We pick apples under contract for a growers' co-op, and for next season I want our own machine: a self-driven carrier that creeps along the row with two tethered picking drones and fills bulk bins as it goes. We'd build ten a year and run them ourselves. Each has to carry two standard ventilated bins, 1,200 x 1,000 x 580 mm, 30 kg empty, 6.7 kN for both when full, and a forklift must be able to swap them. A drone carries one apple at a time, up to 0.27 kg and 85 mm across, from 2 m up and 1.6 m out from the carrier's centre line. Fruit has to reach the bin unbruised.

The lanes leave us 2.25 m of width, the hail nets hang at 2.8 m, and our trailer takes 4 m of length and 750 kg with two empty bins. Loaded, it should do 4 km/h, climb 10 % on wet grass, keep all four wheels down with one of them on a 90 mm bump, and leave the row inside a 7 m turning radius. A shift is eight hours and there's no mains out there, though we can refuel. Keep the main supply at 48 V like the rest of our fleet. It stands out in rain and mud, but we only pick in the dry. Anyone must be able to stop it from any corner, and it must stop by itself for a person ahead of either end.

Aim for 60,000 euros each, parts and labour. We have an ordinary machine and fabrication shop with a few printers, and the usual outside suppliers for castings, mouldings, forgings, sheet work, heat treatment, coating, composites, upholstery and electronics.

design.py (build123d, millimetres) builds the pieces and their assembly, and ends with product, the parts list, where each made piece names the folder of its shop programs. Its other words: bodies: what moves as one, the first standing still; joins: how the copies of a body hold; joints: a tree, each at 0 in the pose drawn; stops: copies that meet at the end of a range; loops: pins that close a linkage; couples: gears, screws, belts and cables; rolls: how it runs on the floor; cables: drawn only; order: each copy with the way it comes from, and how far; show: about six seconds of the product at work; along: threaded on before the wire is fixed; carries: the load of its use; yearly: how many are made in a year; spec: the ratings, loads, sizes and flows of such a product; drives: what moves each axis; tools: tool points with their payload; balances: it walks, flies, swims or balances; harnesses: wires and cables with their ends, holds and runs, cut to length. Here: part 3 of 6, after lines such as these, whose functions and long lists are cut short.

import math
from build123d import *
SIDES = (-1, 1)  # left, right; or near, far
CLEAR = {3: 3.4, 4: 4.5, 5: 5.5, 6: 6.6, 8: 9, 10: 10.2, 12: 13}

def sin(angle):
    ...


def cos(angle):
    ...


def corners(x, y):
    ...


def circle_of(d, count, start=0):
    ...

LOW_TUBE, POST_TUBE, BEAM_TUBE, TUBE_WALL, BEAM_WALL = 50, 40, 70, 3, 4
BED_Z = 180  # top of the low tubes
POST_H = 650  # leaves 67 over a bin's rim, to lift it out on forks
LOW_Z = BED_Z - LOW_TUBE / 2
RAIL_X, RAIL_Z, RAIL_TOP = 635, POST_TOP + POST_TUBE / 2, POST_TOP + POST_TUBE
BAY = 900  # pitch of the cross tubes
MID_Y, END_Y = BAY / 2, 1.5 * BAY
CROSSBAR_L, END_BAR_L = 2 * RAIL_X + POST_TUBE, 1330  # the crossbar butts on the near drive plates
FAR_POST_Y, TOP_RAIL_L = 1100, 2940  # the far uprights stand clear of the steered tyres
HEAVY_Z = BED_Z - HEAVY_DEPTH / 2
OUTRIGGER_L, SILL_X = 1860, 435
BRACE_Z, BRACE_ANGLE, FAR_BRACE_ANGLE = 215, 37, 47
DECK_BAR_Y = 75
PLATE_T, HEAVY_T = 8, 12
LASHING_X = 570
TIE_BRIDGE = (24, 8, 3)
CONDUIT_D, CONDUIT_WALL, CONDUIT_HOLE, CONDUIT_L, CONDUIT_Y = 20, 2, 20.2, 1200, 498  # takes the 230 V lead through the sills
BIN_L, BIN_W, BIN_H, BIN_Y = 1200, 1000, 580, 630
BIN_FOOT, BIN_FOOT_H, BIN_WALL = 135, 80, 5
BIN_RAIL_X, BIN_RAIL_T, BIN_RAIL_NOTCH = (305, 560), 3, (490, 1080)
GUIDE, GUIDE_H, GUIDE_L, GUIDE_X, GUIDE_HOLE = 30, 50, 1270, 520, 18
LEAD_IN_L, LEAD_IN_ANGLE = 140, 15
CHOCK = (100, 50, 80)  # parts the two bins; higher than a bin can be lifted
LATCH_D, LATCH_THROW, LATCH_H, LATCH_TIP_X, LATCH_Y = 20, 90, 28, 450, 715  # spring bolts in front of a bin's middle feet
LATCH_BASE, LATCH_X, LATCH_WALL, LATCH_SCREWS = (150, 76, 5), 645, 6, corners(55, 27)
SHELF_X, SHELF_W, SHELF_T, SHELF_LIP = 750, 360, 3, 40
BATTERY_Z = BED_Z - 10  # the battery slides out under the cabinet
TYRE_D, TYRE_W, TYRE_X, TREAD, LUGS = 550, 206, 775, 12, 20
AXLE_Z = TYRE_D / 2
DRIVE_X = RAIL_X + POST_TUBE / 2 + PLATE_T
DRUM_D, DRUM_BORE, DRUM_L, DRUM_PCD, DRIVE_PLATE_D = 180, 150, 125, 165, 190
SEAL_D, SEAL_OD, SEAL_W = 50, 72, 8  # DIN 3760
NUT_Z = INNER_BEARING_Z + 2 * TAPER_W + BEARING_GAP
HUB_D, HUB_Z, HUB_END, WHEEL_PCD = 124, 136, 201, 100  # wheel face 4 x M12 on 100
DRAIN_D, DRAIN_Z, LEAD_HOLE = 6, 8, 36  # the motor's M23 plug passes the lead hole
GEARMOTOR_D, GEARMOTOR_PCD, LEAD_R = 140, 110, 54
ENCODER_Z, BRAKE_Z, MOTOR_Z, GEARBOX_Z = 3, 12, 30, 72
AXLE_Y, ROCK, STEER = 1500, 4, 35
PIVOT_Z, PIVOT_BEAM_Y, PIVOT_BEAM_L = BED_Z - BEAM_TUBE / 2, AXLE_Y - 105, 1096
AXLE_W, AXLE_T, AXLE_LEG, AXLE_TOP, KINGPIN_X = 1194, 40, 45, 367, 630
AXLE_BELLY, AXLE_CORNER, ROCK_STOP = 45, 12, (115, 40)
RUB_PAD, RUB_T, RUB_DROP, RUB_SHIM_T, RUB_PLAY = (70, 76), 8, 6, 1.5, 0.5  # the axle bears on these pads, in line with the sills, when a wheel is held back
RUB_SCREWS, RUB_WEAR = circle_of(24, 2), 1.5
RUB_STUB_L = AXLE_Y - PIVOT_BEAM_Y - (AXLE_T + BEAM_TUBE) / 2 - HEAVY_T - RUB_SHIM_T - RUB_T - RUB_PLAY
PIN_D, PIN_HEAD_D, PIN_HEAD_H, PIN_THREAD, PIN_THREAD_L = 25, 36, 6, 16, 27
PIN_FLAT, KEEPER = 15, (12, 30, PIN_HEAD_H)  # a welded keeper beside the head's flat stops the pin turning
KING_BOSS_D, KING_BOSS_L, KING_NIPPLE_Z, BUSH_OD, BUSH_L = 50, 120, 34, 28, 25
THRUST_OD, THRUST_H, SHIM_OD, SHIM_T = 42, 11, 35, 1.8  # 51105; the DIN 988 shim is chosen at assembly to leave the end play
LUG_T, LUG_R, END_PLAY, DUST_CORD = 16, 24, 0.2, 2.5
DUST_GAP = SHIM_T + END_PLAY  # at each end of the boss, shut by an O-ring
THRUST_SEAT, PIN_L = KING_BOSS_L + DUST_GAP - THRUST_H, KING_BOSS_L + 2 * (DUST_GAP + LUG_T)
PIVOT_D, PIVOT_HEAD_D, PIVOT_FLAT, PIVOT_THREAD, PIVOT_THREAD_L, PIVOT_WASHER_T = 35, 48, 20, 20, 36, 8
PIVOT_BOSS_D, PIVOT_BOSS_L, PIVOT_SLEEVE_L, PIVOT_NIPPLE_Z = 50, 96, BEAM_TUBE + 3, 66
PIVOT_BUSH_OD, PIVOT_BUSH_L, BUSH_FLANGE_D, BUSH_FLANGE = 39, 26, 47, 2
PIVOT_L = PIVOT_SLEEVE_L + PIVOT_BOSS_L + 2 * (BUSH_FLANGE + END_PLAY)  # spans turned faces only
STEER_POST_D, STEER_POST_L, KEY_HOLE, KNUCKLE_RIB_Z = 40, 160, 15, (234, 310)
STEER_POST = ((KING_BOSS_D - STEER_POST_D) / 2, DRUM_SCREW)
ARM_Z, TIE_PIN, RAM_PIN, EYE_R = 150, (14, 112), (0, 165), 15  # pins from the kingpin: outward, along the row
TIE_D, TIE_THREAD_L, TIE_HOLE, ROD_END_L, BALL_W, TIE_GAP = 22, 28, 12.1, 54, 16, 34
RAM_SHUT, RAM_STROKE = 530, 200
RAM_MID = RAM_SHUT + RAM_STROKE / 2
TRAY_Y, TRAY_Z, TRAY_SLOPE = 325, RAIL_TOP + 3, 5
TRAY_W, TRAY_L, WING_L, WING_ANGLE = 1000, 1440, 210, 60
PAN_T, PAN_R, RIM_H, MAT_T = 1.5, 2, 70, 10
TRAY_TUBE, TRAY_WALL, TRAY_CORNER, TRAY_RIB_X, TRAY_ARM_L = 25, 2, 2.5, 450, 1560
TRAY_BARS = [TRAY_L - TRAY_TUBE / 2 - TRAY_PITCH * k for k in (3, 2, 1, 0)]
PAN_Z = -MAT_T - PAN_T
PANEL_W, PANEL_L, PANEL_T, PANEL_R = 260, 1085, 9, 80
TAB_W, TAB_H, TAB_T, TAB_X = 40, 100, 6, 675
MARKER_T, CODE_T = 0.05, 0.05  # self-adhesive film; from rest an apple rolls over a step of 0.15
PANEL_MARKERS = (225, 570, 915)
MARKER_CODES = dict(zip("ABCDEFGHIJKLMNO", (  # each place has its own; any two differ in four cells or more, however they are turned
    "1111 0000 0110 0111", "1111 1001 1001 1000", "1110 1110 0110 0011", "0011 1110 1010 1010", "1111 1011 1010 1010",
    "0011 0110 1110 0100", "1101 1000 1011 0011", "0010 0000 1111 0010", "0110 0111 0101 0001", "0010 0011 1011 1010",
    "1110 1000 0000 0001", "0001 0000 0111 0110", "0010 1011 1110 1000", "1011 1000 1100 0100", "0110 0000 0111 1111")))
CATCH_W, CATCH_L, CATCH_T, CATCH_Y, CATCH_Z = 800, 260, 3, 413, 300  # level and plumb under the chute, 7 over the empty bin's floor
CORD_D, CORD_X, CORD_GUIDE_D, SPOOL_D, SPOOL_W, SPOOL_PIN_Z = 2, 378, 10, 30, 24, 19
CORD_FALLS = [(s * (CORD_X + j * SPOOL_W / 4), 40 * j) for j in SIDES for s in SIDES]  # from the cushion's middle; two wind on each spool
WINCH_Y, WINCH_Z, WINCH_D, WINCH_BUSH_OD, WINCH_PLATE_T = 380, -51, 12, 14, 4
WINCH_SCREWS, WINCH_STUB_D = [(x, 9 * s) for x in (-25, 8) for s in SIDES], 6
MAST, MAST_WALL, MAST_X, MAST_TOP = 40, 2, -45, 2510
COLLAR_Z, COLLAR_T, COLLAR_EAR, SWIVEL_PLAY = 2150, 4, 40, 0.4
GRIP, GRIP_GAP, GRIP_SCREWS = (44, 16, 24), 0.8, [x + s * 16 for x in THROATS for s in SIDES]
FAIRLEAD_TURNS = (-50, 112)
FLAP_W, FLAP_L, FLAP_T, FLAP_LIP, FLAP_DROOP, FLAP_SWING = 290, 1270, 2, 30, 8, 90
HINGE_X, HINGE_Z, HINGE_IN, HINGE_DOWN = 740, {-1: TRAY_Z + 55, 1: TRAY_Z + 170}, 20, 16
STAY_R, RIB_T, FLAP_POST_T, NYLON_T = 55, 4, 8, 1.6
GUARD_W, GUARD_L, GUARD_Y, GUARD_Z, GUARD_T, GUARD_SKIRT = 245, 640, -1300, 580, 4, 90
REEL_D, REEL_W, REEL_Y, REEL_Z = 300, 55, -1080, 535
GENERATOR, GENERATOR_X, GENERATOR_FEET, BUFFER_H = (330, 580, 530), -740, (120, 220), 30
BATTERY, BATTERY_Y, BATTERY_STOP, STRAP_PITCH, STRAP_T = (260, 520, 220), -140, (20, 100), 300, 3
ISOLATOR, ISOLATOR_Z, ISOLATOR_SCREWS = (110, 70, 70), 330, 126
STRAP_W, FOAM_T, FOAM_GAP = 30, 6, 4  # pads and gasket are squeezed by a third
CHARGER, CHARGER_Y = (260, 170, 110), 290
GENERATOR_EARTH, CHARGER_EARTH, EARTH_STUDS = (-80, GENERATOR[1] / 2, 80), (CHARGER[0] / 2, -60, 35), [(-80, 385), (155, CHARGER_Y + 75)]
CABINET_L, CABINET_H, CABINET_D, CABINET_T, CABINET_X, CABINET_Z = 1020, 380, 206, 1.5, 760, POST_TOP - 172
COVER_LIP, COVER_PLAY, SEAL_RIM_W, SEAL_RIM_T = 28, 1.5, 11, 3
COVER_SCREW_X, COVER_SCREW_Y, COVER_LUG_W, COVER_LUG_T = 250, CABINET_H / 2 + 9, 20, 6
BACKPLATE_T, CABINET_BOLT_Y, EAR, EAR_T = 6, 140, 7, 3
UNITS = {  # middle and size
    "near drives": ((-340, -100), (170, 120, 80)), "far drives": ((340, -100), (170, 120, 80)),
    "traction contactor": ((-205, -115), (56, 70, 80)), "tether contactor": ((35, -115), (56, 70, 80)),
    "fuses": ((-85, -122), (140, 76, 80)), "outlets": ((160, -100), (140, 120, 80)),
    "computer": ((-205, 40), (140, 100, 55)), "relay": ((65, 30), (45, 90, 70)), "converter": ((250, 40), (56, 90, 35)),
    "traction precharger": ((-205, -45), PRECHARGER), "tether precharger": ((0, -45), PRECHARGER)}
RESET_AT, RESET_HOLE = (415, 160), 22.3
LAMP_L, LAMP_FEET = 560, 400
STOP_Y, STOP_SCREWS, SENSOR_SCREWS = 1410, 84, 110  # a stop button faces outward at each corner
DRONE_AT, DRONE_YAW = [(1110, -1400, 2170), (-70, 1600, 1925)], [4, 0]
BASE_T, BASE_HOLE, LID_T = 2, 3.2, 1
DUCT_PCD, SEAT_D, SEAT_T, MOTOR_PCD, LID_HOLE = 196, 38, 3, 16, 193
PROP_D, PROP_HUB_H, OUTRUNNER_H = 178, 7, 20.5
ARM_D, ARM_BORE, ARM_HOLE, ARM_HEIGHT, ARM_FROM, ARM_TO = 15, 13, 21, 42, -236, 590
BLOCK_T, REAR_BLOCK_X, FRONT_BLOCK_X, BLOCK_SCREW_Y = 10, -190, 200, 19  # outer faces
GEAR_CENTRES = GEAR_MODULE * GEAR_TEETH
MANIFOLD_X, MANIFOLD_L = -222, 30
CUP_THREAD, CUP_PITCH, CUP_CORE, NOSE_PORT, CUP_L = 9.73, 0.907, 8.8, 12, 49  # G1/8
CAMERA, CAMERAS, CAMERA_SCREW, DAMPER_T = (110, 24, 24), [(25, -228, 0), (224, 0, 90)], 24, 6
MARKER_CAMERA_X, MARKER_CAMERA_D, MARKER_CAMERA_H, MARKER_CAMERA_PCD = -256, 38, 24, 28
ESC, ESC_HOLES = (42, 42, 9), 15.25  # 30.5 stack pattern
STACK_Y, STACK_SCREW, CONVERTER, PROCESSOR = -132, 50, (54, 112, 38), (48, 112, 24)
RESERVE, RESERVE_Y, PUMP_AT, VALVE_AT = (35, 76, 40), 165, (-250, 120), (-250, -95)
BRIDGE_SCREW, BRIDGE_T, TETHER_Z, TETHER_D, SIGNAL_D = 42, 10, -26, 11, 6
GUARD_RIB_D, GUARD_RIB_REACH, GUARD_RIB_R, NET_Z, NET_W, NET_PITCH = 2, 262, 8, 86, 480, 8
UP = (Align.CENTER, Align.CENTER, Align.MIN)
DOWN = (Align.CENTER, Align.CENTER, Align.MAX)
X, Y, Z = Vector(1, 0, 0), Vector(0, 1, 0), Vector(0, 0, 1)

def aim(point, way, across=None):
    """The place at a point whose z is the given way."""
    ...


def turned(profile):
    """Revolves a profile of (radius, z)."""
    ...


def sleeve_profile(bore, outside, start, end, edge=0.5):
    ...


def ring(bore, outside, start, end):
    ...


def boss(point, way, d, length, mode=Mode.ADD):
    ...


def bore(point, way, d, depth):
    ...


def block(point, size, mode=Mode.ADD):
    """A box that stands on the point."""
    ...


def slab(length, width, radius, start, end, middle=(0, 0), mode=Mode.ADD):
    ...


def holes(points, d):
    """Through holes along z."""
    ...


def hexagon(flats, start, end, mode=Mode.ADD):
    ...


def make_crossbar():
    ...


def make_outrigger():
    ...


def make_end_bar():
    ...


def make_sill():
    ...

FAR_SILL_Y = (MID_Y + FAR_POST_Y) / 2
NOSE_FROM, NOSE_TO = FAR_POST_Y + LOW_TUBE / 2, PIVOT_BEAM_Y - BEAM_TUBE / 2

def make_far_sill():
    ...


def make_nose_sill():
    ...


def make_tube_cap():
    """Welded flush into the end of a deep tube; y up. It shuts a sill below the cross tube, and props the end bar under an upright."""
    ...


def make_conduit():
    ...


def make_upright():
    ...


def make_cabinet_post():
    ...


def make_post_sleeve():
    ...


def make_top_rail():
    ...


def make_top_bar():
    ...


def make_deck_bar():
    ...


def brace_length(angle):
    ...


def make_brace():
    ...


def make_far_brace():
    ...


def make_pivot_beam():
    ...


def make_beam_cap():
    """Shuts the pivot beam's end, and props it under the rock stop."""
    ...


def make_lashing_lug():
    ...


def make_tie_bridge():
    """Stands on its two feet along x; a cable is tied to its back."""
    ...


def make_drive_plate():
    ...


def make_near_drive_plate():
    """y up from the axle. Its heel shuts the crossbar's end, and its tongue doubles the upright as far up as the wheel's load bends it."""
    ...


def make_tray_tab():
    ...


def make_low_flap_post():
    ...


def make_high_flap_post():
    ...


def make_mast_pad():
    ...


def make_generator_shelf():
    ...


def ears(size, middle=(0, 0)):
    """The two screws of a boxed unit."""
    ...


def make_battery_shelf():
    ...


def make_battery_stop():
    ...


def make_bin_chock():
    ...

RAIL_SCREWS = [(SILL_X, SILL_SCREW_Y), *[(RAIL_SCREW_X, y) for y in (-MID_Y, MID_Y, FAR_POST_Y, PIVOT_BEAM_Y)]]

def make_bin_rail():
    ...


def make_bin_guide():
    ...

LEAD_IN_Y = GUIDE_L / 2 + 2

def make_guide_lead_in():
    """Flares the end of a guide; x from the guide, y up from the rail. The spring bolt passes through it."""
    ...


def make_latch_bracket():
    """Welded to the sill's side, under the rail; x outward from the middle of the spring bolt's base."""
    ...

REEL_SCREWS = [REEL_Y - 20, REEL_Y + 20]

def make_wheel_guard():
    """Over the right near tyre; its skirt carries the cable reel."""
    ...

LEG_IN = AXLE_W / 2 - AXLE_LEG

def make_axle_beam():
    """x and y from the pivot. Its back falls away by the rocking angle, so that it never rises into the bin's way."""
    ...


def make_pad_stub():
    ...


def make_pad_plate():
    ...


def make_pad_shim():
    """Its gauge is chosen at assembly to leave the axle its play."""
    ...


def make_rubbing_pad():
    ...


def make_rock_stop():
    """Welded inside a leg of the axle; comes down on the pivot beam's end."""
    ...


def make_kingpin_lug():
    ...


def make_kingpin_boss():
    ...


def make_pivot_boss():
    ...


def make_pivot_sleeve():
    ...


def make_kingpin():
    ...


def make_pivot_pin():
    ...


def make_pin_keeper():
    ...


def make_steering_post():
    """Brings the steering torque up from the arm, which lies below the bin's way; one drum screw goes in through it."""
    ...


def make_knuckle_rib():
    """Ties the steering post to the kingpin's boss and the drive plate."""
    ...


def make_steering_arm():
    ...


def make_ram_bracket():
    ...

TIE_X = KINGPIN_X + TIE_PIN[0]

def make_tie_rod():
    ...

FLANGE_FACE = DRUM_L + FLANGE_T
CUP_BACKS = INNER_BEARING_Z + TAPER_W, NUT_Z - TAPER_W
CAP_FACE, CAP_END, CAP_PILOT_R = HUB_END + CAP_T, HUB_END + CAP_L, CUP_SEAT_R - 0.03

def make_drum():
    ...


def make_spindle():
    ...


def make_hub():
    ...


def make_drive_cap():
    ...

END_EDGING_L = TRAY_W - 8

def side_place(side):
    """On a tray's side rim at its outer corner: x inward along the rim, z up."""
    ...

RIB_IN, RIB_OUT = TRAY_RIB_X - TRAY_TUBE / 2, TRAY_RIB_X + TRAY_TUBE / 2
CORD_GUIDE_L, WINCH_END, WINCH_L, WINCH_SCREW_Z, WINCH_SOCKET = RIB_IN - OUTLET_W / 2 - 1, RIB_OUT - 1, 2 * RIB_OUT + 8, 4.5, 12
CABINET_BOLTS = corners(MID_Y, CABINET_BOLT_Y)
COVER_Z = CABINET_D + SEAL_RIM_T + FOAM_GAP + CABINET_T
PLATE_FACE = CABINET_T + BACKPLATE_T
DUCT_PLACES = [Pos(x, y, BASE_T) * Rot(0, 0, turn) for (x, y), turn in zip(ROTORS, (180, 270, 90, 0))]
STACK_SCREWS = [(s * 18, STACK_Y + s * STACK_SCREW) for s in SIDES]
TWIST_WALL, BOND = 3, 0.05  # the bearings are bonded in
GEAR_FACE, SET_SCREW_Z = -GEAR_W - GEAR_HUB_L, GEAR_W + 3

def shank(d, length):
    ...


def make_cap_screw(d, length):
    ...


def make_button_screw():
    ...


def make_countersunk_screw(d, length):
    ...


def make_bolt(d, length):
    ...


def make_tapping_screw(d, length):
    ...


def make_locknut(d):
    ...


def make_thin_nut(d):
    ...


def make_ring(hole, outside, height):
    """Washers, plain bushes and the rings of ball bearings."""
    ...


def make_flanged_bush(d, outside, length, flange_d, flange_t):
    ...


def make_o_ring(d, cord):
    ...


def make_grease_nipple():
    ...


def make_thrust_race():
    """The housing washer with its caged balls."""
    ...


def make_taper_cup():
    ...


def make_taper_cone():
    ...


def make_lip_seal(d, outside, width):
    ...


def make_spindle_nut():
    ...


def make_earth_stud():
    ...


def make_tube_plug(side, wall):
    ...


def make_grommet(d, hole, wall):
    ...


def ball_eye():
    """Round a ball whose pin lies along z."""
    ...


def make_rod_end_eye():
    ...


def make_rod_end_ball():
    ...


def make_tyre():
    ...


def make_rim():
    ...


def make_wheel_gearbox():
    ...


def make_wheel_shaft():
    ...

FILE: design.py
def make_wheel_stator():
    with BuildPart() as stator:
        ring(14.1, GEARMOTOR_D, MOTOR_Z, GEARBOX_Z)
        bore((0, 0, MOTOR_Z + 6), Z, 81, GEARBOX_Z - MOTOR_Z)
        with Locations((0, 0, MOTOR_Z)), PolarLocations(GEARMOTOR_D / 2, 12, 15):
            Box(6, 8, GEARBOX_Z - MOTOR_Z - 5, align=UP, mode=Mode.SUBTRACT)
    return stator.part


def make_wheel_rotor():
    with BuildPart() as rotor:
        boss((0, 0, ENCODER_Z + 3), Z, 14, GEARBOX_Z + 16.9 - ENCODER_Z)  # ends as the sun gear
        boss((0, 0, MOTOR_Z + 6.1), Z, 80, GEARBOX_Z - MOTOR_Z - 8)
    return rotor.part


def make_wheel_brake():
    with BuildPart() as brake:
        turned(sleeve_profile(14.1, 90, BRAKE_Z, MOTOR_Z, 1))
    return brake.part


def make_wheel_encoder():
    with BuildPart() as encoder:
        boss((0, 0, ENCODER_Z), Z, 46, BRAKE_Z - ENCODER_Z)
        bore((0, 0, ENCODER_Z + 2), Z, 14.5, BRAKE_Z)
    return encoder.part


RAM_MOTOR = (-60, 10)


def make_ram_housing():
    """x along the rod from the rear pin, which lies along z."""
    with BuildPart() as housing:
        ball_eye()
        boss((13, 0, 0), X, 16, 27)
        with BuildSketch(Plane.YZ.offset(40)):  # gear case
            SlotCenterPoint(Vector(RAM_MOTOR) / 2, RAM_MOTOR, 48)
        extrude(amount=50)
        boss((40, *RAM_MOTOR), X, 60, 180)
        boss((90, 0, 0), X, 42, RAM_SHUT - 240)
        bore((80, 0, 0), X, 25.2, RAM_SHUT)
    return housing.part


def make_ram_rod():
    """x from the front pin."""
    with BuildPart() as rod:
        ball_eye()
        boss((-13, 0, 0), -X, 16, 27)
        boss((-40, 0, 0), -X, 25, RAM_SHUT - 120)
    return rod.part


def make_latch_case():
    """x outward; the sleeve on its rear wall holds the spring."""
    long, wide, thick = LATCH_BASE
    with BuildPart() as case:
        slab(long, wide, 6, 0, thick)
        for s in SIDES:
            block((s * (long - LATCH_WALL) / 2, 0, 0), (LATCH_WALL, 36, LATCH_H + 18))
        boss((long / 2, 0, LATCH_H), -X, 30, long - 2 * LATCH_WALL - LATCH_THROW)
        bore((long / 2, 0, LATCH_H), -X, LATCH_D + 0.2, long)
        holes(LATCH_SCREWS, CLEAR[8])
    return case.part


def make_latch_bolt():
    tip, grip = LATCH_TIP_X - LATCH_X, LATCH_BASE[0] / 2 + 14
    with BuildPart() as bolt:
        boss((tip, 0, LATCH_H), X, LATCH_D, grip + 12 - tip)
        chamfer(bolt.edges().filter_by(GeomType.CIRCLE), 2)
        boss((LATCH_WALL - LATCH_BASE[0] / 2, 0, LATCH_H), X, 30, LATCH_WALL)
        boss((grip, 0, LATCH_H), Z, 12, 80)
    return bolt.part


def make_winch_motor():
    with BuildPart() as motor:
        slab(46, 32, 3, -25, 0, middle=(-8.5, 0))
        boss((-31.5, 0, -12.5), -X, 24.4, 44)  # with its encoder
        bore((0, 0, 0), -Z, WINCH_STUB_D + 0.05, 22)
        for x, y in WINCH_SCREWS:
            bore((x, y, 0), -Z, 3, 5)
    return motor.part


def make_winch_motor_shaft():
    with BuildPart() as shaft:
        boss((0, 0, 14), -Z, WINCH_STUB_D - 0.02, 35.9)
        block((3.5, 0, 3), (2, 6, 11), Mode.SUBTRACT)
    return shaft.part


def make_bin():
    inset, band = 30, 70
    with BuildPart() as crate:
        slab(BIN_W - 2 * inset, BIN_L - 2 * inset, 10, BIN_FOOT_H, BIN_H)
        slab(BIN_W, BIN_L, 30, BIN_FOOT_H, BIN_FOOT_H + band)
        slab(BIN_W, BIN_L, 30, BIN_H - 50, BIN_H)
        for x, y in corners((BIN_W - BIN_FOOT) / 2, (BIN_L - BIN_FOOT) / 2):
            slab(BIN_FOOT, BIN_FOOT, 30, 0, BIN_H, (x, y))
        for s in SIDES:
            slab(BIN_FOOT, BIN_FOOT, 15, 0, BIN_H, (s * (BIN_W - BIN_FOOT) / 2, 0))
            block((s * 342, 0, BIN_FOOT_H), (10, BIN_L - 24, BIN_H - BIN_FOOT_H))
        block((0, 0, BIN_FOOT_H), (140, BIN_L - 10, BIN_H - BIN_FOOT_H))
        slab(BIN_W - 2 * (inset + BIN_WALL), BIN_L - 2 * (inset + BIN_WALL), 10, BIN_FOOT_H + 30, BIN_H, mode=Mode.SUBTRACT)
        for s in SIDES:
            block((0, s * BIN_L / 2, 330), (110, 40, 120), Mode.SUBTRACT)  # label pocket
        with Locations(*[aim((x, s * BIN_L / 2, z), Y) for s in SIDES for x, z in ((-405, 95), (0, 165), (405, 95))]):
            Cylinder(11, 50, mode=Mode.SUBTRACT)
        with Locations(*[Pos(s * (BIN_W / 2 - inset), j * 268 + 52 * k, 335) for s in SIDES for j in SIDES for k in range(-3, 4)]):
            Box(20, 8, 290, mode=Mode.SUBTRACT)  # side vents
        with Locations(*[aim((x, y, 335), Y, X) for x, y in corners(205, BIN_L / 2 - inset)]), GridLocations(21, 75, 12, 4):
            Box(8, 62, 20, mode=Mode.SUBTRACT)
    return crate.part


def make_generator():
    wide, long, high = GENERATOR
    with BuildPart() as generator:
        Box(wide, long, high - 50, align=UP)
        fillet(generator.edges().filter_by(Axis.Z) + generator.edges().group_by(Axis.Z)[-1], 40)
        block((0, 0, high - 50), (36, 300, 50))
        block((0, 0, high - 50), (36, 230, 28), Mode.SUBTRACT)  # handle
        boss((-70, -170, high - 50), Z, 70, 22)  # fuel cap
        boss((-wide / 2, 170, 150), -X, 32, 20)  # exhaust, away from the tethers
        with Locations((-wide / 2, -40, 0)), Locations(*[(0, 0, 90 + 28 * k) for k in range(9)]):
            Box(12, 260, 12, mode=Mode.SUBTRACT)
        boss((0, long / 2, 300), Y, 50, 8)  # outlet
        boss(GENERATOR_EARTH, Y, STUD_D, STUD_H)
        for x, y in corners(*GENERATOR_FEET):
            bore((x, y, 0), Z, 8, 27)
    return generator.part


BATTERY_SOCKETS = [(-62, s * (BATTERY[1] / 2 + 6), 150) for s in SIDES]  # output, charging


def make_battery():
    with BuildPart() as battery:
        Box(*BATTERY, align=UP)
        fillet(battery.edges().filter_by(Axis.Z) + battery.edges().group_by(Axis.Z)[-1], 6)
        with Locations(*[Vector(at) - Y * (6 * s) for s, at in zip(SIDES, BATTERY_SOCKETS)]):
            Box(32, 12, 62)  # shrouded sockets
    return battery.part


def cased(size, fins=0):
    """A unit's case on a foot with two screw ears."""
    long, wide, high = size
    slab(long, wide, 4, 0, high)
    slab(long, wide + 4 * EAR - 2, 4, 0, EAR_T)
    holes(ears(size), CLEAR[4] if long < 200 else CLEAR[5])
    if fins:
        with Locations((0, 0, high)), GridLocations(long * 0.7 / fins, 0, fins, 1):
            Box(long * 0.35 / fins, wide * 0.5, 12, mode=Mode.SUBTRACT)


def studs(points, top):
    for x, y in points:
        boss((x, y, top), Z, STUD_D, STUD_H)


SOCKET_Z, SOCKET_X, AUX_X, SOCKET_H, STUD_D, STUD_H, RING_LUG_T = 60, 30, 68, 4, 14, 5, 1.5
DRIVE_STUDS = [(0, -46), (0, 46)]  # plus, minus
CONTACTOR_STUDS = corners(15, 15)  # two on each pole
FUSE_STUDS = {"in": (-25, 22), "return": (25, 22), "traction": (-56, -8), "tether": (56, -8), "near minus": (-56, 22), "far minus": (0, -22), "outlet minus": (56, 22)}


def make_charger():
    with BuildPart() as charger:
        cased(CHARGER, 12)
        boss(CHARGER_EARTH, X, STUD_D, STUD_H)
    return charger.part


def make_drive_controller():
    size = UNITS["near drives"][1]
    with BuildPart() as controller:
        cased(size, 8)
        studs(DRIVE_STUDS, size[2])
        for x, d in ((-SOCKET_X, 26), (SOCKET_X, 26), (AUX_X, 16)):
            boss((x, size[1] / 2, SOCKET_Z), Y, d, SOCKET_H)
    return controller.part


def make_tether_outlets():
    size = UNITS["outlets"][1]
    with BuildPart() as outlets:
        cased(size, 6)
        studs(DRIVE_STUDS, size[2])
        for s in SIDES:
            boss((s * SOCKET_X, size[1] / 2, SOCKET_Z), Y, 22, SOCKET_H)
    return outlets.part


def make_contactor():
    size = UNITS["traction contactor"][1]
    with BuildPart() as contactor:
        cased(size)
        studs(CONTACTOR_STUDS, size[2])
    return contactor.part


def make_fuse_block():
    size = UNITS["fuses"][1]
    with BuildPart() as fuses:
        cased(size)
        studs(FUSE_STUDS.values(), size[2])
    return fuses.part


def make_cased_unit(name, fins=0):
    with BuildPart() as unit:
        cased(UNITS[name][1], fins)
    return unit.part


def make_antenna():
    with BuildPart() as antenna:
        Cylinder(12, 16, align=UP)
        fillet(antenna.edges().sort_by(Axis.Z)[-1], 7)
        Cylinder(5, 10, align=DOWN)
    return antenna.part


def make_satellite_antenna():
    with BuildPart() as antenna:
        slab(MAST, MAST, 6, 0, 16)
        fillet(antenna.edges().group_by(Axis.Z)[-1], 4)
        Cylinder(6, 10, align=DOWN)
    return antenna.part


def make_isolator():
    long, wide, high = ISOLATOR
    with BuildPart() as box:
        slab(long, wide, 6, 0, high)
        slab(ISOLATOR_SCREWS + 16, 24, 4, 0, EAR_T)
        holes(circle_of(ISOLATOR_SCREWS, 2), CLEAR[5])
    return box.part


def make_charge_breaker():
    with BuildPart() as breaker:
        add(make_isolator())
        slab(56, 44, 4, ISOLATOR[2], ISOLATOR[2] + 12)  # flap over its toggle
    return breaker.part


def make_isolator_handle():
    face = ISOLATOR[2]
    with BuildPart() as handle:
        boss((0, 0, face), Z, 56, 10)
        slab(64, 14, 6, face, face + 32)
        bore((20, -10, face + 21), Y, 8, 20)  # for a padlock
    return handle.part


def make_reset_button():
    with BuildPart() as button:
        turned([(0, -52), (9, -52), (9, -14), (11, -14), (11, 0), (14.75, 0), (14.75, 9), (12.5, 11), (0, 11)])
    return button.part


def make_stop_box():
    with BuildPart() as box:
        slab(68, 68, 6, 0, 54)
        slab(STOP_SCREWS + 16, 24, 4, 0, EAR_T)
        holes([(s * STOP_SCREWS / 2, 0) for s in SIDES], CLEAR[5])
    return box.part


def make_stop_button():
    with BuildPart() as button:
        turned([(0, 54), (14, 54), (14, 72), (20, 74), (20, 82), (14, 87), (0, 88)])
    return button.part


SENSOR_RISE = 22


def make_obstacle_sensor():
    """Its dome sees the half space in front of it, down to the ground in both wheel tracks; y is up."""
    with BuildPart() as sensor:
        boss((0, SENSOR_RISE, 0), Z, 70, 84)
        fillet(sensor.edges().sort_by(Axis.Z)[-1], 33)
        slab(84, 84, 12, 0, 44, middle=(0, SENSOR_RISE))
        slab(SENSOR_SCREWS + 16, 28, 4, 0, EAR_T)
        holes([(s * SENSOR_SCREWS / 2, 0) for s in SIDES], CLEAR[5])
    return sensor.part


LAMP_AT = (-55, 22)  # from the rail's top


def make_work_lamp():
    with BuildPart() as lamp:
        boss((LAMP_AT[0], -LAMP_L / 2, LAMP_AT[1]), Y, 32, LAMP_L)
        for s in SIDES:
            slab(76, 20, 4, 0, EAR_T, (-26, s * LAMP_FEET / 2))
            block((LAMP_AT[0], s * LAMP_FEET / 2, 0), (14, 16, 12))
        holes([(0, s * LAMP_FEET / 2) for s in SIDES], CLEAR[5])
    return lamp.part


def make_cable_reel():
    with BuildPart() as reel:
        turned([(0, 0), (35, 0), (35, 12), (REEL_D / 2, 12), (REEL_D / 2, 16), (115, 16), (115, REEL_W - 4), (REEL_D / 2, REEL_W - 4), (REEL_D / 2, REEL_W), (60, REEL_W + 12), (0, REEL_W + 12)])
        for y in REEL_SCREWS:
            bore((y - REEL_Y, 0, 0), Z, 8, 16)
    return reel.part


def make_reel_crank():
    with BuildPart() as crank:
        slab(110, 22, 10, REEL_W + 12, REEL_W + 18, (-44, 0))
        boss((-88, 0, REEL_W + 18), Z, 20, 30)
    return crank.part


# Bought units of the drones

def make_rotor_stator():
    with BuildPart() as stator:
        Cylinder(14.6, 3.5, align=UP)
        ring(5.8, 11.2, 3.5, 17.5)
        ring(11.2, 28, 5.5, 16.5)  # windings
        holes([(0, 0)], 5.8)
        for x, y in circle_of(MOTOR_PCD, 4):
            bore((x, y, 0), Z, 3, 3.5)
    return stator.part


def make_rotor_bell():
    top = OUTRUNNER_H
    with BuildPart() as bell:
        turned([(0, 0.5), (2.85, 0.5), (2.85, 17.6), (6.5, 17.6), (6.5, 18), (14.25, 18), (14.25, 4), (17, 4), (17, 19), (16.5, 19.5), (6.5, 19.5), (6.5, top), (2.5, top),
                (2.5, top + 14), (0, top + 14)])
        holes(circle_of(21, 6), 6)
    return bell.part


def make_propeller(hand):
    with BuildPart() as blade:
        for r, chord, angle in ((5, 9, 30), (30, 20, 25), (60, 18, 15), (PROP_D / 2 - 0.2, 8, 10)):
            with BuildSketch(Plane.YZ.offset(r)):
                with Locations((0, PROP_HUB_H / 2)):
                    Rectangle(chord, 1.4, rotation=hand * angle)
        loft(ruled=True)
    with BuildPart() as propeller:
        Cylinder(7.5, PROP_HUB_H, align=UP)
        with PolarLocations(0, 3):
            add(blade.part)
        holes([(0, 0)], 5.05)
    return propeller.part


TWIST_MOTOR_L = 66


def make_twist_motor():
    with BuildPart() as motor:
        turned([(0, -TWIST_MOTOR_L), (11, -TWIST_MOTOR_L), (11, -54), (12.2, -54), (12.2, -23), (12.5, -23), (12.5, 0), (3.5, 0), (3.5, 2.5), (0, 2.5)])
        bore((0, 0, -6), Z, 4.05, 10)
        for s in SIDES:
            bore((s * 8.5, 0, 0), -Z, 3, 5)
    return motor.part


def make_twist_shaft():
    with BuildPart() as shaft:
        boss((0, 0, -5.9), Z, 3.98, 22)
        block((2.5, 0, 4), (2, 4, 13), Mode.SUBTRACT)
    return shaft.part


def make_set_screw(length):
    with BuildPart() as screw:
        shank(3, length)
        hexagon(1.5, -2, 0, Mode.SUBTRACT)
    return screw.part


def make_cup_fitting():
    with BuildPart() as fitting:
        hexagon(14, -5, 0)
        Cylinder(CUP_THREAD / 2, 7.5, align=UP)
        hexagon(8, -12, 0)  # the cup is vulcanised onto it, and takes the twist from its flats
        holes([(0, 0)], 4)
    return fitting.part


def make_suction_cup():
    outside = [(6.3, -5), (6.3, -12), (18.4, -18.4), (18.4, -19.8), (11.2, -26.2), (18.4, -32.6), (18.4, -34), (11.2, -40.5), (20, -CUP_L)]
    with BuildPart() as cup:
        turned([*outside, *[(r - 2.4, z) for r, z in reversed(outside)]])
        hexagon(8, -12, 0, Mode.SUBTRACT)
    return cup.part


def make_camera():
    long, deep, high = CAMERA
    with BuildPart() as camera:
        Box(long, deep, high, align=DOWN)
        fillet(camera.edges().filter_by(Axis.Y), 6)
        for x in (-36, 0, 36):
            bore((x, -deep / 2, -high / 2), Y, 13, 1.5)
        for s in SIDES:
            bore((s * CAMERA_SCREW, 0, 0), -Z, 3, 6)
    return camera.part


def make_marker_camera():
    """Looks straight down through a fisheye, so that it has the trays in view from wherever the drone picks."""
    with BuildPart() as camera:
        Cylinder(MARKER_CAMERA_D / 2, MARKER_CAMERA_H, align=DOWN)
        fillet(camera.edges().sort_by(Axis.Z)[0], 3)
        with Locations((0, 0, 2 - MARKER_CAMERA_H)):
            Sphere(9)
        for x, y in circle_of(MARKER_CAMERA_PCD, 2, 90):
            bore((x, y, 0), -Z, 3, 7.5)
    return camera.part


def make_camera_damper():
    with BuildPart() as pad:
        slab(2 * CAMERA_SCREW + 16, CAMERA[1], 4, 0, DAMPER_T)
        holes([(s * CAMERA_SCREW, 0) for s in SIDES], CLEAR[4])
        holes([(0, 0)], 14)
    return pad.part


def make_rotor_controller():
    with BuildPart() as controller:
        slab(*ESC[:2], 4, -ESC[2], -2)
        for x, y in corners(ESC_HOLES, ESC_HOLES):
            boss((x, y, 0), -Z, 7, 2)
            bore((x, y, 0), -Z, 3, 8)
    return controller.part


def make_drone_converter():
    wide, long, high = CONVERTER
    with BuildPart() as converter:
        slab(wide, long, 4, -high, 0)
        with Locations((0, 0, -high)), GridLocations(0, 8, 1, 9):
            Box(wide, 4, 16, mode=Mode.SUBTRACT)  # fins in the rotors' wash
        for x, y in STACK_SCREWS:
            bore((x, y - STACK_Y, -4), -Z, 8, high)
            bore((x, y - STACK_Y, 0), -Z, CLEAR[3], high)
    return converter.part


def make_processor():
    wide, long, high = PROCESSOR
    with BuildPart() as processor:
        slab(wide, long, 4, 0, high)
        with Locations((0, 0, high)), GridLocations(6, 0, 6, 1):
            Box(3, long - 30, 12, mode=Mode.SUBTRACT)
        for x, y in STACK_SCREWS:
            bore((x, y - STACK_Y, 0), Z, 3, 8)
    return processor.part


def make_reserve_battery():
    with BuildPart() as pack:
        Box(*RESERVE, align=UP)
        fillet(pack.edges().filter_by(Axis.Y), 3)
    return pack.part


def make_reserve_strap():
    wide, high = RESERVE[0], RESERVE[2] + BASE_T
    with BuildPart() as strap:
        with BuildSketch(Plane.XZ), Locations((0, high / 2)):
            RectangleRounded(wide + 2, high + 2, 4)
            RectangleRounded(wide, high, 3, mode=Mode.SUBTRACT)
        extrude(amount=5, both=True)
    return strap.part


def make_vacuum_pump():
    with BuildPart() as pump:
        block((0, -15, 0), (30, 26, 46))
        block((0, 5, 0), (16, 30, 8))
        boss((0, -2, 18), Y, 27, 40)
        boss((6, -28, 40), -Y, 4.6, 8)
        for s in SIDES:
            bore((0, s * 12, 0), Z, 3, 7.5)
    return pump.part


def make_guard_net():
    """Two layers of strands in a bound edge. A finger doesn't pass its meshes; the lid's screws do."""
    corner, hem, strand = 115, 2, 0.5
    with BuildSketch() as edge:
        RectangleRounded(NET_W, NET_W, corner)
        RectangleRounded(NET_W - 2 * hem, NET_W - 2 * hem, corner - hem, mode=Mode.SUBTRACT)
    with BuildSketch() as layer:
        with GridLocations(0, NET_PITCH, 1, NET_W // NET_PITCH):
            Rectangle(NET_W, strand)
        RectangleRounded(NET_W - hem, NET_W - hem, corner - hem / 2, mode=Mode.INTERSECT)
    with BuildPart() as net:
        extrude(edge.sketch, 2.1 * strand)
        extrude(layer.sketch, strand)
        extrude(Pos(0, 0, 1.1 * strand) * Rot(0, 0, 90) * layer.sketch, strand)
    return net.part


def make_vent_valve():
    with BuildPart() as valve:
        block((0, 0, 0), (20, 34, 20))
        block((3, 8, 20), (14, 18, 26))
        boss((6, 17, 40), Y, 4.6, 8)
        for s in SIDES:
            bore((0, s * 12, 0), Z, 3, 7.5)
    return valve.part


# Where the pieces stand

def every(parents, *places):
    return [parent * place for parent in parents for place in places]


def heads(points, z, way=Z):
    """Places of screws or nuts that bear on the level z."""
    return [aim((x, y, z), way, X) for x, y in points]


def upright(x, y, top=X):
    return aim((x, y, BED_Z + POST_H / 2), top, Z)


ALONG = Rot(0, 0, 90)  # turns a tube along the row
FLIP = Rot(180, 0, 0)
TUBE_CAPS = [aim((s * x, y, HEAVY_Z), inward, Z.cross(inward)) for s in SIDES
             for x, y, inward in ((SILL_X, MID_Y + LOW_TUBE / 2, Y), (SILL_X, NOSE_TO, -Y), (END_BAR_L / 2, FAR_POST_Y, X * -s))]
WHEELS = [aim((s * DRIVE_X, y, AXLE_Z), X * s, (0, -y, 0)) for y in (-END_Y, AXLE_Y) for s in SIDES]
KING_BOTTOM = AXLE_Z - KING_BOSS_L / 2
KINGS = [Pos(s * KINGPIN_X, AXLE_Y, KING_BOTTOM) * Rot(0, 0, 90 - 90 * s) for s in SIDES]
KING_HEAD = PIN_L - DUST_GAP - LUG_T
KING_BOSSES = [aim(at.position, Z, -Y) for at in KINGS]
PINS = every(KINGS, Pos(0, 0, KING_HEAD))
PIVOT = aim((0, PIVOT_BEAM_Y - BEAM_TUBE / 2, PIVOT_Z), -Y, X)
PIVOT_BOSS_AT = PIVOT * Pos(0, 0, BUSH_FLANGE + END_PLAY - PIVOT_L) * ALONG
NIPPLES = [*every(KING_BOSSES, aim((KING_BOSS_D / 2, 0, KING_NIPPLE_Z), X, Y)), PIVOT_BOSS_AT * aim((PIVOT_BOSS_D / 2 - 0.1, 0, PIVOT_NIPPLE_Z), X, Y)]
RUB_PLATES = [aim((s * SILL_X, PIVOT_BEAM_Y + BEAM_TUBE / 2 + RUB_STUB_L, PIVOT_Z), Y, -X) for s in SIDES]
RUB_PADS = every(RUB_PLATES, Pos(0, 0, HEAVY_T + RUB_SHIM_T))
ROCK_STOP_Z = PIVOT_Z + BEAM_TUBE / 2 * cos(ROCK) + PIVOT_BEAM_L / 2 * sin(ROCK) + ROCK_STOP[1] / 2
ARM_TOP, SPACER_T = ARM_Z + HEAVY_T, 8
TIE_Z = ARM_Z - SPACER_T - BALL_W / 2
TIE_PINS = [(s * TIE_X, AXLE_Y + TIE_PIN[1]) for s in SIDES]
ROD_ENDS = [aim((x, y, TIE_Z), Z, (-x, 0, 0)) for x, y in TIE_PINS]
RAM_PINS = [(-KINGPIN_X + RAM_MID, AXLE_Y + RAM_PIN[1]), (-KINGPIN_X, AXLE_Y + RAM_PIN[1])]
RAM_ENDS = [aim((x, y, TIE_Z), Z, -X) for x, y in RAM_PINS]
RAIL_FACE = BED_Z + BIN_RAIL_T
LEAD_INS = [aim((s * (GUIDE_X + PLATE_T / 2), j * LEAD_IN_Y, RAIL_FACE), Z, (s * sin(LEAD_IN_ANGLE), j * cos(LEAD_IN_ANGLE), 0)) for s in SIDES for j in SIDES]
LATCHES = [aim((x, y, BED_Z), Z, (x, 0, 0)) for x, y in corners(LATCH_X, LATCH_Y)]
GENERATOR_AT, BATTERY_AT = Pos(GENERATOR_X, 0, BED_Z), Pos(SHELF_X, 0, BATTERY_Z)
STRAPS = [BATTERY_AT * Pos(0, BATTERY_Y + s * STRAP_PITCH / 2, BATTERY[2] + FOAM_GAP + STRAP_T) * FLIP for s in SIDES]
EARTHS = [shelf_at * Pos(*at) for shelf_at, at in zip((GENERATOR_AT, BATTERY_AT), EARTH_STUDS)]
CABINET = aim((CABINET_X, 0, CABINET_Z), X, Y)
BACKPLATE = CABINET * Pos(0, 0, PLATE_FACE)
COVER_LUGS = [CABINET * aim((x, y, COVER_Z - COVER_LIP), Z, (y, 0, 0)) for x, y in corners(COVER_SCREW_X, COVER_SCREW_Y)]
UNIT_AT = {name: BACKPLATE * Pos(*middle) for name, (middle, _) in UNITS.items()}
STOPS = [aim((x, y, RAIL_Z), (x, 0, 0), (0, x, 0)) for x, y in corners(RAIL_X + POST_TUBE / 2, STOP_Y)]
SENSORS = [aim((0, s * (END_Y + POST_TUBE / 2), RAIL_Z), Y * s, X * -s) for s in SIDES]
ISOLATOR_AT, BREAKER_AT = (aim((CABINET_X, s * MID_Y, ISOLATOR_Z), X, Z) for s in SIDES)
RESET = CABINET * aim((RESET_AT[0], CABINET_H / 2, RESET_AT[1]), Y, X)
LAMP = Pos(-RAIL_X, 0, RAIL_TOP)
GUARD_X = RAIL_X + POST_TUBE / 2
REEL = aim((GUARD_X + GUARD_W + GUARD_T, REEL_Y, REEL_Z), X, Y)
TRAYS = [Rot(0, 0, turn) * Pos(0, TRAY_Y, TRAY_Z) * Rot(TRAY_SLOPE, 0, 0) for turn in (180, 0)]
NEAR_TRAY, FAR_TRAY = TRAYS
TUBE_Z = PAN_Z - TRAY_TUBE / 2
TRAY_BOLTS = [aim((s * TAB_X, y - TRAY_TUBE / 2, TUBE_Z), -Y, X) for y in TRAY_BARS[1:3] for s in SIDES]
PANEL_SPOTS = [side_place(s) * Pos(x, s * (PANEL_W / 2 + 1), PANEL_T) * Rot(0, 0, -90) for s in SIDES for x in PANEL_MARKERS]
LARGE_SPOT, INNER_SPOT, SMALL_SPOT, SIDE_SPOT = (Pos(x, y) * Rot(0, 0, 180) for x, y in ((0, 815), (0, 420), (-405, 795), (435, 510)))
MARKER_SPOTS = [*every(TRAYS, *PANEL_SPOTS, INNER_SPOT), FAR_TRAY * SIDE_SPOT]
CODE_SPOTS = dict(zip(MARKER_CODES, every(MARKER_SPOTS, Pos(0, 0, MARKER_T))))
RIM_TOPS = [side_place(s) * Pos(0, -s * PAN_T / 2, RIM_H) for s in SIDES]
END_RIM_TOP = Pos(-END_EDGING_L / 2, TRAY_L - PAN_T / 2, PAN_Z + RIM_H)
STANDING = Rot(-90, 0, 0)  # stands a folded sheet on its edge
CATCHES = [Rot(0, 0, turn) * Pos(0, CATCH_Y, CATCH_Z) for turn in (180, 0)]
CORD_BEND, CORD_WIND = (CORD_GUIDE_D + CORD_D) / 2, (SPOOL_D + CORD_D) / 2
CORD_GUIDES = [(CATCH_Y + y + CORD_BEND - TRAY_Y + TUBE_Z * sin(TRAY_SLOPE)) / cos(TRAY_SLOPE) for _, y in CORD_FALLS]  # the cords hang plumb from them
WINCHES = [at * aim((s * RIB_OUT, WINCH_Y, WINCH_Z), X * -s, Y * -s) for s, at in zip(SIDES, TRAYS)]  # z along the shaft, from the right rib
WINCH_MOTORS = every(WINCHES, Pos(0, 0, -WINCH_PLATE_T))
WINCH_SHAFTS = every(WINCHES, Pos(0, 0, RIB_OUT - WINCH_END))
SPOOLS = every(WINCHES, *[aim((0, 0, RIB_OUT + s * CORD_X), Z * s, X) for s in SIDES])
MAST_AT = Pos(MAST_X, 0, 0)
FAIRLEAD_PINS = [(MAST_X, s * COLLAR_EAR) for s in SIDES]
FAIRLEAD_Z = COLLAR_Z + COLLAR_T + NYLON_T
FAIRLEADS = [Pos(x, y, FAIRLEAD_Z) * Rot(0, 0, turn) for (x, y), turn in zip(FAIRLEAD_PINS, FAIRLEAD_TURNS)]
GRIP_NUTS, GRIP_HEADS = (every(FAIRLEADS, *[aim((x, s * GRIP[1] / 2, GRIP[2] / 2), Y * s, Z) for x in GRIP_SCREWS]) for s in SIDES)
HINGES = [Pos(s * HINGE_X, 0, HINGE_Z[s]) * Rot(0, 0, 90 - 90 * s) for s in SIDES]  # x outward
FLAPS = every(HINGES, Rot(0, FLAP_DROOP, 0))
POST_FACE = MID_Y + FLAP_POST_T / 2
RIB_FACE = POST_FACE + NYLON_T + RIB_T

DRONES = [Pos(*at) * Rot(0, 0, yaw) for at, yaw in zip(DRONE_AT, DRONE_YAW)]
DUCTS = every(DRONES, *DUCT_PLACES)
MOTORS = every(DUCTS, Pos(0, 0, SEAT_T))
HANDS = (1, -1, -1, 1) * 2
REAR_BLOCK, FRONT_BLOCK = aim((REAR_BLOCK_X, 0, ARM_HEIGHT + BASE_T), X, Y), aim((FRONT_BLOCK_X, 0, ARM_HEIGHT + BASE_T), -X, -Y)
MANIFOLD = aim((MANIFOLD_X, 0, ARM_HEIGHT + BASE_T), -X, -Y)
ARM_GEAR_AT = REAR_BLOCK * Pos(0, 0, GEAR_FACE) * Rot(0, 0, -90)
TWIST_MOTOR = REAR_BLOCK * Pos(0, -GEAR_CENTRES, TWIST_WALL) * Rot(0, 180, 90)
TWIST_GEAR = REAR_BLOCK * Pos(0, -GEAR_CENTRES, GEAR_FACE - 0.5) * Rot(0, 0, -90)
BAR_OUT, BAR_IN, AXLE_FACE = DECK_BAR_Y + POST_TUBE / 2, DECK_BAR_Y - POST_TUBE / 2, AXLE_Y + AXLE_T / 2
BRIDGES = {  # for each cable: tube, place on its face, the face's way, the cable's way
    **{name: [(f"Deck bar-{1 + (y > 0)}", Vector(x, y, RAIL_Z + z), face, -X) for x in (400, -30, -400)]
       for name, y, z, face in (("wheel 1", -BAR_OUT, 0, -Y), ("wheel 3", BAR_OUT, 0, Y), ("lamp", -BAR_IN, -10, Y))},
    "satellite": [("Deck bar-2", Vector(x, BAR_IN, RAIL_Z - 8), -Y, -X) for x in (400, 130)],
    "mains": [("Outrigger-2", Vector(s * (CONDUIT_L / 2 + 80), MID_Y + LOW_TUBE / 2, LOW_Z), Y, X) for s in SIDES],
    "reel": [("Battery shelf-1", Vector(586, y, BATTERY_Z), Z, Y) for y in (-360, BATTERY_Y, 110)]}
TIE_BRIDGES = [bridge for row in BRIDGES.values() for bridge in row]


def on_arm(x, way=X):
    return aim((x, 0, ARM_HEIGHT + BASE_T), way, Y)


def on_spars(distance):
    return every(DRONES, *[Rot(0, 0, 90 * k) * aim((distance, 0, BASE_T), X, Y) for k in range(4)])


def edgewise(y, thickness):
    """Stands a flat piece in a plane across the row, centred on y."""
    return Pos(0, y + thickness / 2, 0) * Rot(90, 0, 0)


def on_knuckle(side, z, thickness):
    """Lays a flat piece level at a kingpin, centred on z, with its x outward."""
    return aim((side * KINGPIN_X, AXLE_Y, z - side * thickness / 2), Z * side, X * side)


def on_brace(end, angle):
    return [aim((s * RAIL_X, end * (MID_Y + POST_TUBE / 2), BRACE_Z), X * end, Y * end) * Rot(0, 0, angle) * Pos(brace_length(angle) / 2, 0, 0) for s in SIDES]


def on_hinge(y, *levels, way=1):
    return [aim((0, s * y, z), Y * (s * way), X) for z in levels for s in SIDES]


def copies(piece, places):
    return [place * piece for place in places]


if __name__ == "__main__":
    frame_screw, sheet_screw, plastic_screw = make_button_screw(), make_tapping_screw(4.2, 9.5), make_tapping_screw(2.9, 9.5)
    m8_nut, m3x6, m3x8 = make_locknut(8), make_cap_screw(3, 6), make_cap_screw(3, 8)
    assembly = Compound(children=[
        Pos(0, -END_Y, LOW_Z) * make_crossbar(),  # Crossbar-1
        *copies(make_outrigger(), [Pos(0, s * MID_Y, LOW_Z) for s in SIDES]),  # Outrigger
        Pos(0, FAR_POST_Y, HEAVY_Z) * make_end_bar(),  # End bar-1
        *copies(make_sill(), [Pos(s * SILL_X, y, LOW_Z) * ALONG for y in (-BAY, 0) for s in SIDES]),  # Sill
        *copies(make_far_sill(), [Pos(s * SILL_X, FAR_SILL_Y, HEAVY_Z) * ALONG for s in SIDES]),  # Far sill
        *copies(make_nose_sill(), [Pos(s * SILL_X, (NOSE_FROM + NOSE_TO) / 2, HEAVY_Z) * ALONG for s in SIDES]),  # Nose sill
        *copies(make_tube_cap(), TUBE_CAPS),  # Tube cap
        aim((-CONDUIT_L / 2, CONDUIT_Y, LOW_Z), X, Y) * make_conduit(),  # Conduit-1
        *copies(make_flanged_bush(14, CONDUIT_D - 2 * CONDUIT_WALL, 10, CONDUIT_D, 2), [aim((s * CONDUIT_L / 2, CONDUIT_Y, LOW_Z), X * -s, Y) for s in SIDES]),  # Conduit bush
        *copies(make_upright(), [upright(s * RAIL_X, y) for y in (-END_Y, -MID_Y, MID_Y, FAR_POST_Y) for s in SIDES]),  # Upright
        *copies(make_cabinet_post(), [upright(CABINET_X - POST_TUBE / 2, s * MID_Y, Y) for s in SIDES]),  # Cabinet post
        *copies(make_post_sleeve(), every([CABINET], *heads(CABINET_BOLTS, -POST_TUBE))),  # Post sleeve
        *copies(make_top_rail(), [Pos(s * RAIL_X, 0, RAIL_Z) * Rot(0, 0, -90 * s) for s in SIDES]),  # Top rail
        *copies(make_top_bar(), [aim((0, s * END_Y, RAIL_Z), Y * s, X) for s in SIDES]),  # Top bar
        *copies(make_deck_bar(), [Pos(0, s * DECK_BAR_Y, RAIL_Z) for s in SIDES]),  # Deck bar
        *copies(make_brace(), on_brace(-1, BRACE_ANGLE)),  # Brace
        *copies(make_far_brace(), on_brace(1, FAR_BRACE_ANGLE)),  # Far brace
        Pos(0, PIVOT_BEAM_Y, PIVOT_Z) * make_pivot_beam(),  # Pivot beam-1
        *copies(make_beam_cap(), [aim((s * PIVOT_BEAM_L / 2, PIVOT_BEAM_Y, PIVOT_Z), X * s, Y) for s in SIDES]),  # Beam cap
        PIVOT * Pos(0, 0, -PIVOT_SLEEVE_L) * make_pivot_sleeve(),  # Pivot sleeve-1
        *copies(make_pad_stub(), every(RUB_PLATES, aim((0, 0, -RUB_STUB_L / 2), Y, Z))),  # Pad stub
        *copies(make_pad_plate(), RUB_PLATES),  # Pad plate
        *copies(make_pad_shim(), every(RUB_PLATES, Pos(0, 0, HEAVY_T))),  # Pad shim
        *copies(make_rubbing_pad(), RUB_PADS),  # Rubbing pad
        *copies(make_countersunk_screw(6, 20), every(RUB_PADS, *heads(RUB_SCREWS, RUB_T - RUB_WEAR))),  # Pad screw
        *copies(make_latch_bracket(), every(LATCHES, Pos(0, 0, -LUG_T))),  # Latch bracket
        *copies(make_lashing_lug(), [aim((s * LASHING_X - PLATE_T / 2, -END_Y, LOW_Z), X, Y) for s in SIDES]),  # Lashing lug
        *copies(make_near_drive_plate(), [aim((x, -END_Y, AXLE_Z), X, Y) for x in (-DRIVE_X, DRIVE_X - PLATE_T)]),  # Near drive plate
        *copies(make_drive_plate(), every(WHEELS[2:], Pos(0, 0, -PLATE_T))),  # Drive plate
        *copies(make_tray_tab(), every(TRAYS, *TRAY_BOLTS)),  # Tray tab
        *copies(make_low_flap_post(), [HINGES[0] * edgewise(s * MID_Y, FLAP_POST_T) for s in SIDES]),  # Low flap post
        *copies(make_high_flap_post(), [HINGES[1] * edgewise(s * MID_Y, FLAP_POST_T) for s in SIDES]),  # High flap post
        Pos(MAST_X, 0, RAIL_TOP - HEAVY_T) * make_mast_pad(),  # Mast pad-1
        Pos(-SHELF_X, 0, BED_Z) * FLIP * make_generator_shelf(),  # Generator shelf-1
        BATTERY_AT * FLIP * make_battery_shelf(),  # Battery shelf-1
        *copies(make_tie_bridge(), [aim(at, along.cross(face), along) * Pos(0, 0, -TIE_BRIDGE[2] / 2) for _, at, face, along in TIE_BRIDGES]),  # Tie bridge
        *copies(make_battery_stop(), [BATTERY_AT * Pos(0, BATTERY_Y) * Rot(0, 0, 90 * k) * Pos(BATTERY[k % 2] / 2, 0) for k in (2, 3)]),  # Battery stop
        *copies(make_earth_stud(), EARTHS),  # Earth stud
        Pos(GUARD_X, GUARD_Y, GUARD_Z) * make_wheel_guard(),  # Wheel guard-1
        *copies(make_tube_plug(LOW_TUBE, TUBE_WALL), [aim((s * OUTRIGGER_L / 2, y, LOW_Z), X * s, Y) for y in (-MID_Y, MID_Y) for s in SIDES]),  # Crossbar plug
        *copies(make_tube_plug(POST_TUBE, TUBE_WALL), [aim((x, y, RAIL_Z), (0, y, 0), X) for x, y in corners(RAIL_X, TOP_RAIL_L / 2)]),  # Rail plug
        *copies(make_bin_rail(), [Pos(0, 0, RAIL_FACE) * Rot(0, 180, 0), Pos(0, 0, BED_Z)]),  # Bin rail
        *copies(make_bin_chock(), [Pos(s * SILL_X, 0, RAIL_FACE + CHOCK[2] / 2) for s in SIDES]),  # Bin chock
        *copies(make_guide_lead_in(), every(LEAD_INS, edgewise(0, PLATE_T))),  # Guide lead-in
        *copies(make_bin_guide(), [Pos(s * GUIDE_X, 0, RAIL_FACE) * Rot(0, 0, -90 * s) for s in SIDES]),  # Bin guide
        *copies(frame_screw, heads([(s * x, y) for s in SIDES for x, y in RAIL_SCREWS], RAIL_FACE) + heads(corners(GUIDE_X + GUIDE_HOLE, MID_Y), RAIL_FACE + 3)),  # Rail screw
        *copies(make_latch_case(), LATCHES),  # Bin latch
        *copies(make_latch_bolt(), LATCHES),  # Bin latch bolt
        *copies(make_bolt(8, 20), every(LATCHES, *heads(LATCH_SCREWS, LATCH_BASE[2]))),  # Latch screw
        *copies(make_bin(), [Pos(0, s * BIN_Y, RAIL_FACE) for s in SIDES]),  # Bin

        Pos(0, 0, PIVOT_Z) * edgewise(AXLE_Y, AXLE_T) * make_axle_beam(),  # Axle beam-1
        *copies(make_rock_stop(), [aim((s * LEG_IN, AXLE_FACE - ROCK_STOP[0] / 2, ROCK_STOP_Z), X * -s, Y) for s in SIDES]),  # Rock stop
        *copies(make_kingpin_lug(), every(PINS, Pos(0, 0, -PIN_L), Pos(0, 0, -LUG_T))),  # Kingpin lug
        Pos(*RAM_PINS[0], ARM_Z) * make_ram_bracket(),  # Ram bracket-1
        PIVOT_BOSS_AT * make_pivot_boss(),  # Pivot boss-1
        *copies(make_flanged_bush(PIVOT_D, PIVOT_BUSH_OD, PIVOT_BUSH_L, BUSH_FLANGE_D, BUSH_FLANGE), [PIVOT_BOSS_AT, PIVOT_BOSS_AT * Pos(0, 0, PIVOT_BOSS_L) * FLIP]),  # Pivot bush
        PIVOT * make_pivot_pin(),  # Pivot pin-1
        PIVOT * Pos(0, 0, -PIVOT_L - PIVOT_WASHER_T) * make_ring(21, 44, PIVOT_WASHER_T),  # Pivot washer-1
        PIVOT * Pos(0, 0, -PIVOT_L - PIVOT_WASHER_T) * FLIP * make_locknut(PIVOT_THREAD),  # Pivot nut-1
        *copies(make_kingpin_boss(), KING_BOSSES),  # Kingpin boss
        *copies(make_grease_nipple(), NIPPLES),  # Grease nipple
        *copies(make_ring(PIN_D, BUSH_OD, BUSH_L), every(KINGS, Pos(0, 0, 1), Pos(0, 0, THRUST_SEAT - BUSH_L - 1))),  # Kingpin bush
        *copies(make_thrust_race(), every(KINGS, Pos(0, 0, THRUST_SEAT))),  # Thrust bearing race
        *copies(make_ring(PIN_D, THRUST_OD, 3.2), every(KINGS, Pos(0, 0, THRUST_SEAT + THRUST_H - 3.2))),  # Thrust bearing washer
        *copies(make_ring(PIN_D, SHIM_OD, SHIM_T), every(KINGS, Pos(0, 0, -DUST_GAP))),  # Kingpin shim
        *copies(make_o_ring(THRUST_OD, DUST_CORD), every(KINGS, Pos(0, 0, KING_BOSS_L + DUST_GAP / 2))),  # Upper dust ring
        *copies(make_o_ring(SHIM_OD, DUST_CORD), every(KINGS, Pos(0, 0, -DUST_GAP / 2))),  # Lower dust ring
        *copies(make_kingpin(), PINS),  # Kingpin
        *copies(make_ring(17, 40, 3), every(PINS, Pos(0, 0, -PIN_L - 3))),  # Kingpin washer
        *copies(make_locknut(PIN_THREAD), every(PINS, Pos(0, 0, -PIN_L - 3) * FLIP)),  # Kingpin nut
        *copies(make_pin_keeper(), [*PINS, PIVOT * Pos(PIN_FLAT - PIVOT_FLAT, 0, 0)]),  # Pin keeper
        *copies(make_steering_post(), [Pos(s * (KINGPIN_X + STEER_POST[0]), AXLE_Y + STEER_POST[1], ARM_TOP) for s in SIDES]),  # Steering post
        *copies(make_knuckle_rib(), [on_knuckle(s, z, HEAVY_T) for s in SIDES for z in KNUCKLE_RIB_Z]),  # Knuckle rib
        *copies(make_steering_arm(), [on_knuckle(s, ARM_Z + HEAVY_T / 2, HEAVY_T) for s in SIDES]),  # Steering arm
        Pos(0, TIE_PINS[0][1], TIE_Z) * make_tie_rod(),  # Tie rod-1
        *copies(make_rod_end_eye(), ROD_ENDS),  # Rod end
        *copies(make_rod_end_ball(), ROD_ENDS),  # Rod end ball
        *copies(make_thin_nut(12), every(ROD_ENDS, aim((TIE_GAP, 0, 0), -X, Y))),  # Tie rod nut
        RAM_ENDS[0] * make_ram_housing(),  # Steering actuator-1
        RAM_ENDS[1] * make_ram_rod(),  # Steering actuator rod-1
        *copies(make_rod_end_ball(), RAM_ENDS),  # Steering actuator ball
        *copies(make_ring(12.2, 20, SPACER_T), heads(TIE_PINS + RAM_PINS, ARM_Z, -Z)),  # Eye spacer
        *copies(make_bolt(12, 55), heads(TIE_PINS + RAM_PINS, TIE_Z - BALL_W / 2, -Z)),  # Eye screw
        *copies(make_locknut(12), heads(TIE_PINS + RAM_PINS, ARM_TOP)),  # Eye nut

        *copies(make_drum(), [aim(at.position, X * at.position.X, -Z) for at in WHEELS]),  # Drum
        *copies(make_cap_screw(8, 25), every(WHEELS, *heads(circle_of(DRUM_PCD, 4, 45), -PLATE_T, -Z))),  # Drum screw
        *copies(make_grommet(TETHER_D, LEAD_HOLE, PLATE_T), every(WHEELS, Pos(LEAD_R, 0, -PLATE_T))),  # Grommet
        *copies(make_spindle(), WHEELS),  # Spindle
        *copies(make_cap_screw(8, 25), every(WHEELS, *heads(circle_of(DRUM_PCD, 4, 45), FLANGE_FACE))),  # Spindle screw
        *copies(make_wheel_gearbox(), WHEELS),  # Wheel gearbox
        *copies(make_wheel_shaft(), WHEELS),  # Wheel gearbox shaft
        *copies(make_wheel_stator(), WHEELS),  # Wheel motor stator
        *copies(make_wheel_rotor(), WHEELS),  # Wheel motor rotor
        *copies(make_wheel_brake(), WHEELS),  # Wheel brake
        *copies(make_wheel_encoder(), WHEELS),  # Wheel encoder
        *copies(make_countersunk_screw(6, 25), every(WHEELS, *heads(circle_of(GEARMOTOR_PCD, 4), FLANGE_FACE))),  # Gearbox screw
        *copies(make_hub(), WHEELS),  # Hub
        *copies(make_lip_seal(SEAL_D, SEAL_OD, SEAL_W), every(WHEELS, Pos(0, 0, HUB_Z))),  # Hub seal
        *copies(make_taper_cup(), every(WHEELS, Pos(0, 0, CUP_BACKS[0]) * FLIP, Pos(0, 0, CUP_BACKS[1]))),  # Hub bearing outer ring
        *copies(make_taper_cone(), every(WHEELS, Pos(0, 0, CUP_BACKS[0]) * FLIP, Pos(0, 0, CUP_BACKS[1]))),  # Hub bearing inner ring
        *copies(make_spindle_nut(), every(WHEELS, Pos(0, 0, NUT_Z))),  # Spindle nut
        *copies(make_drive_cap(), WHEELS),  # Drive cap
        *copies(make_countersunk_screw(6, 20), every(WHEELS, *heads(circle_of(WHEEL_PCD, 2, 45), CAP_FACE))),  # Drive cap screw
        *copies(make_rim(), WHEELS),  # Rim
        *copies(make_tyre(), [aim((s * TYRE_X, y, AXLE_Z), X, Y) for y in (-END_Y, AXLE_Y) for s in SIDES]),  # Tyre
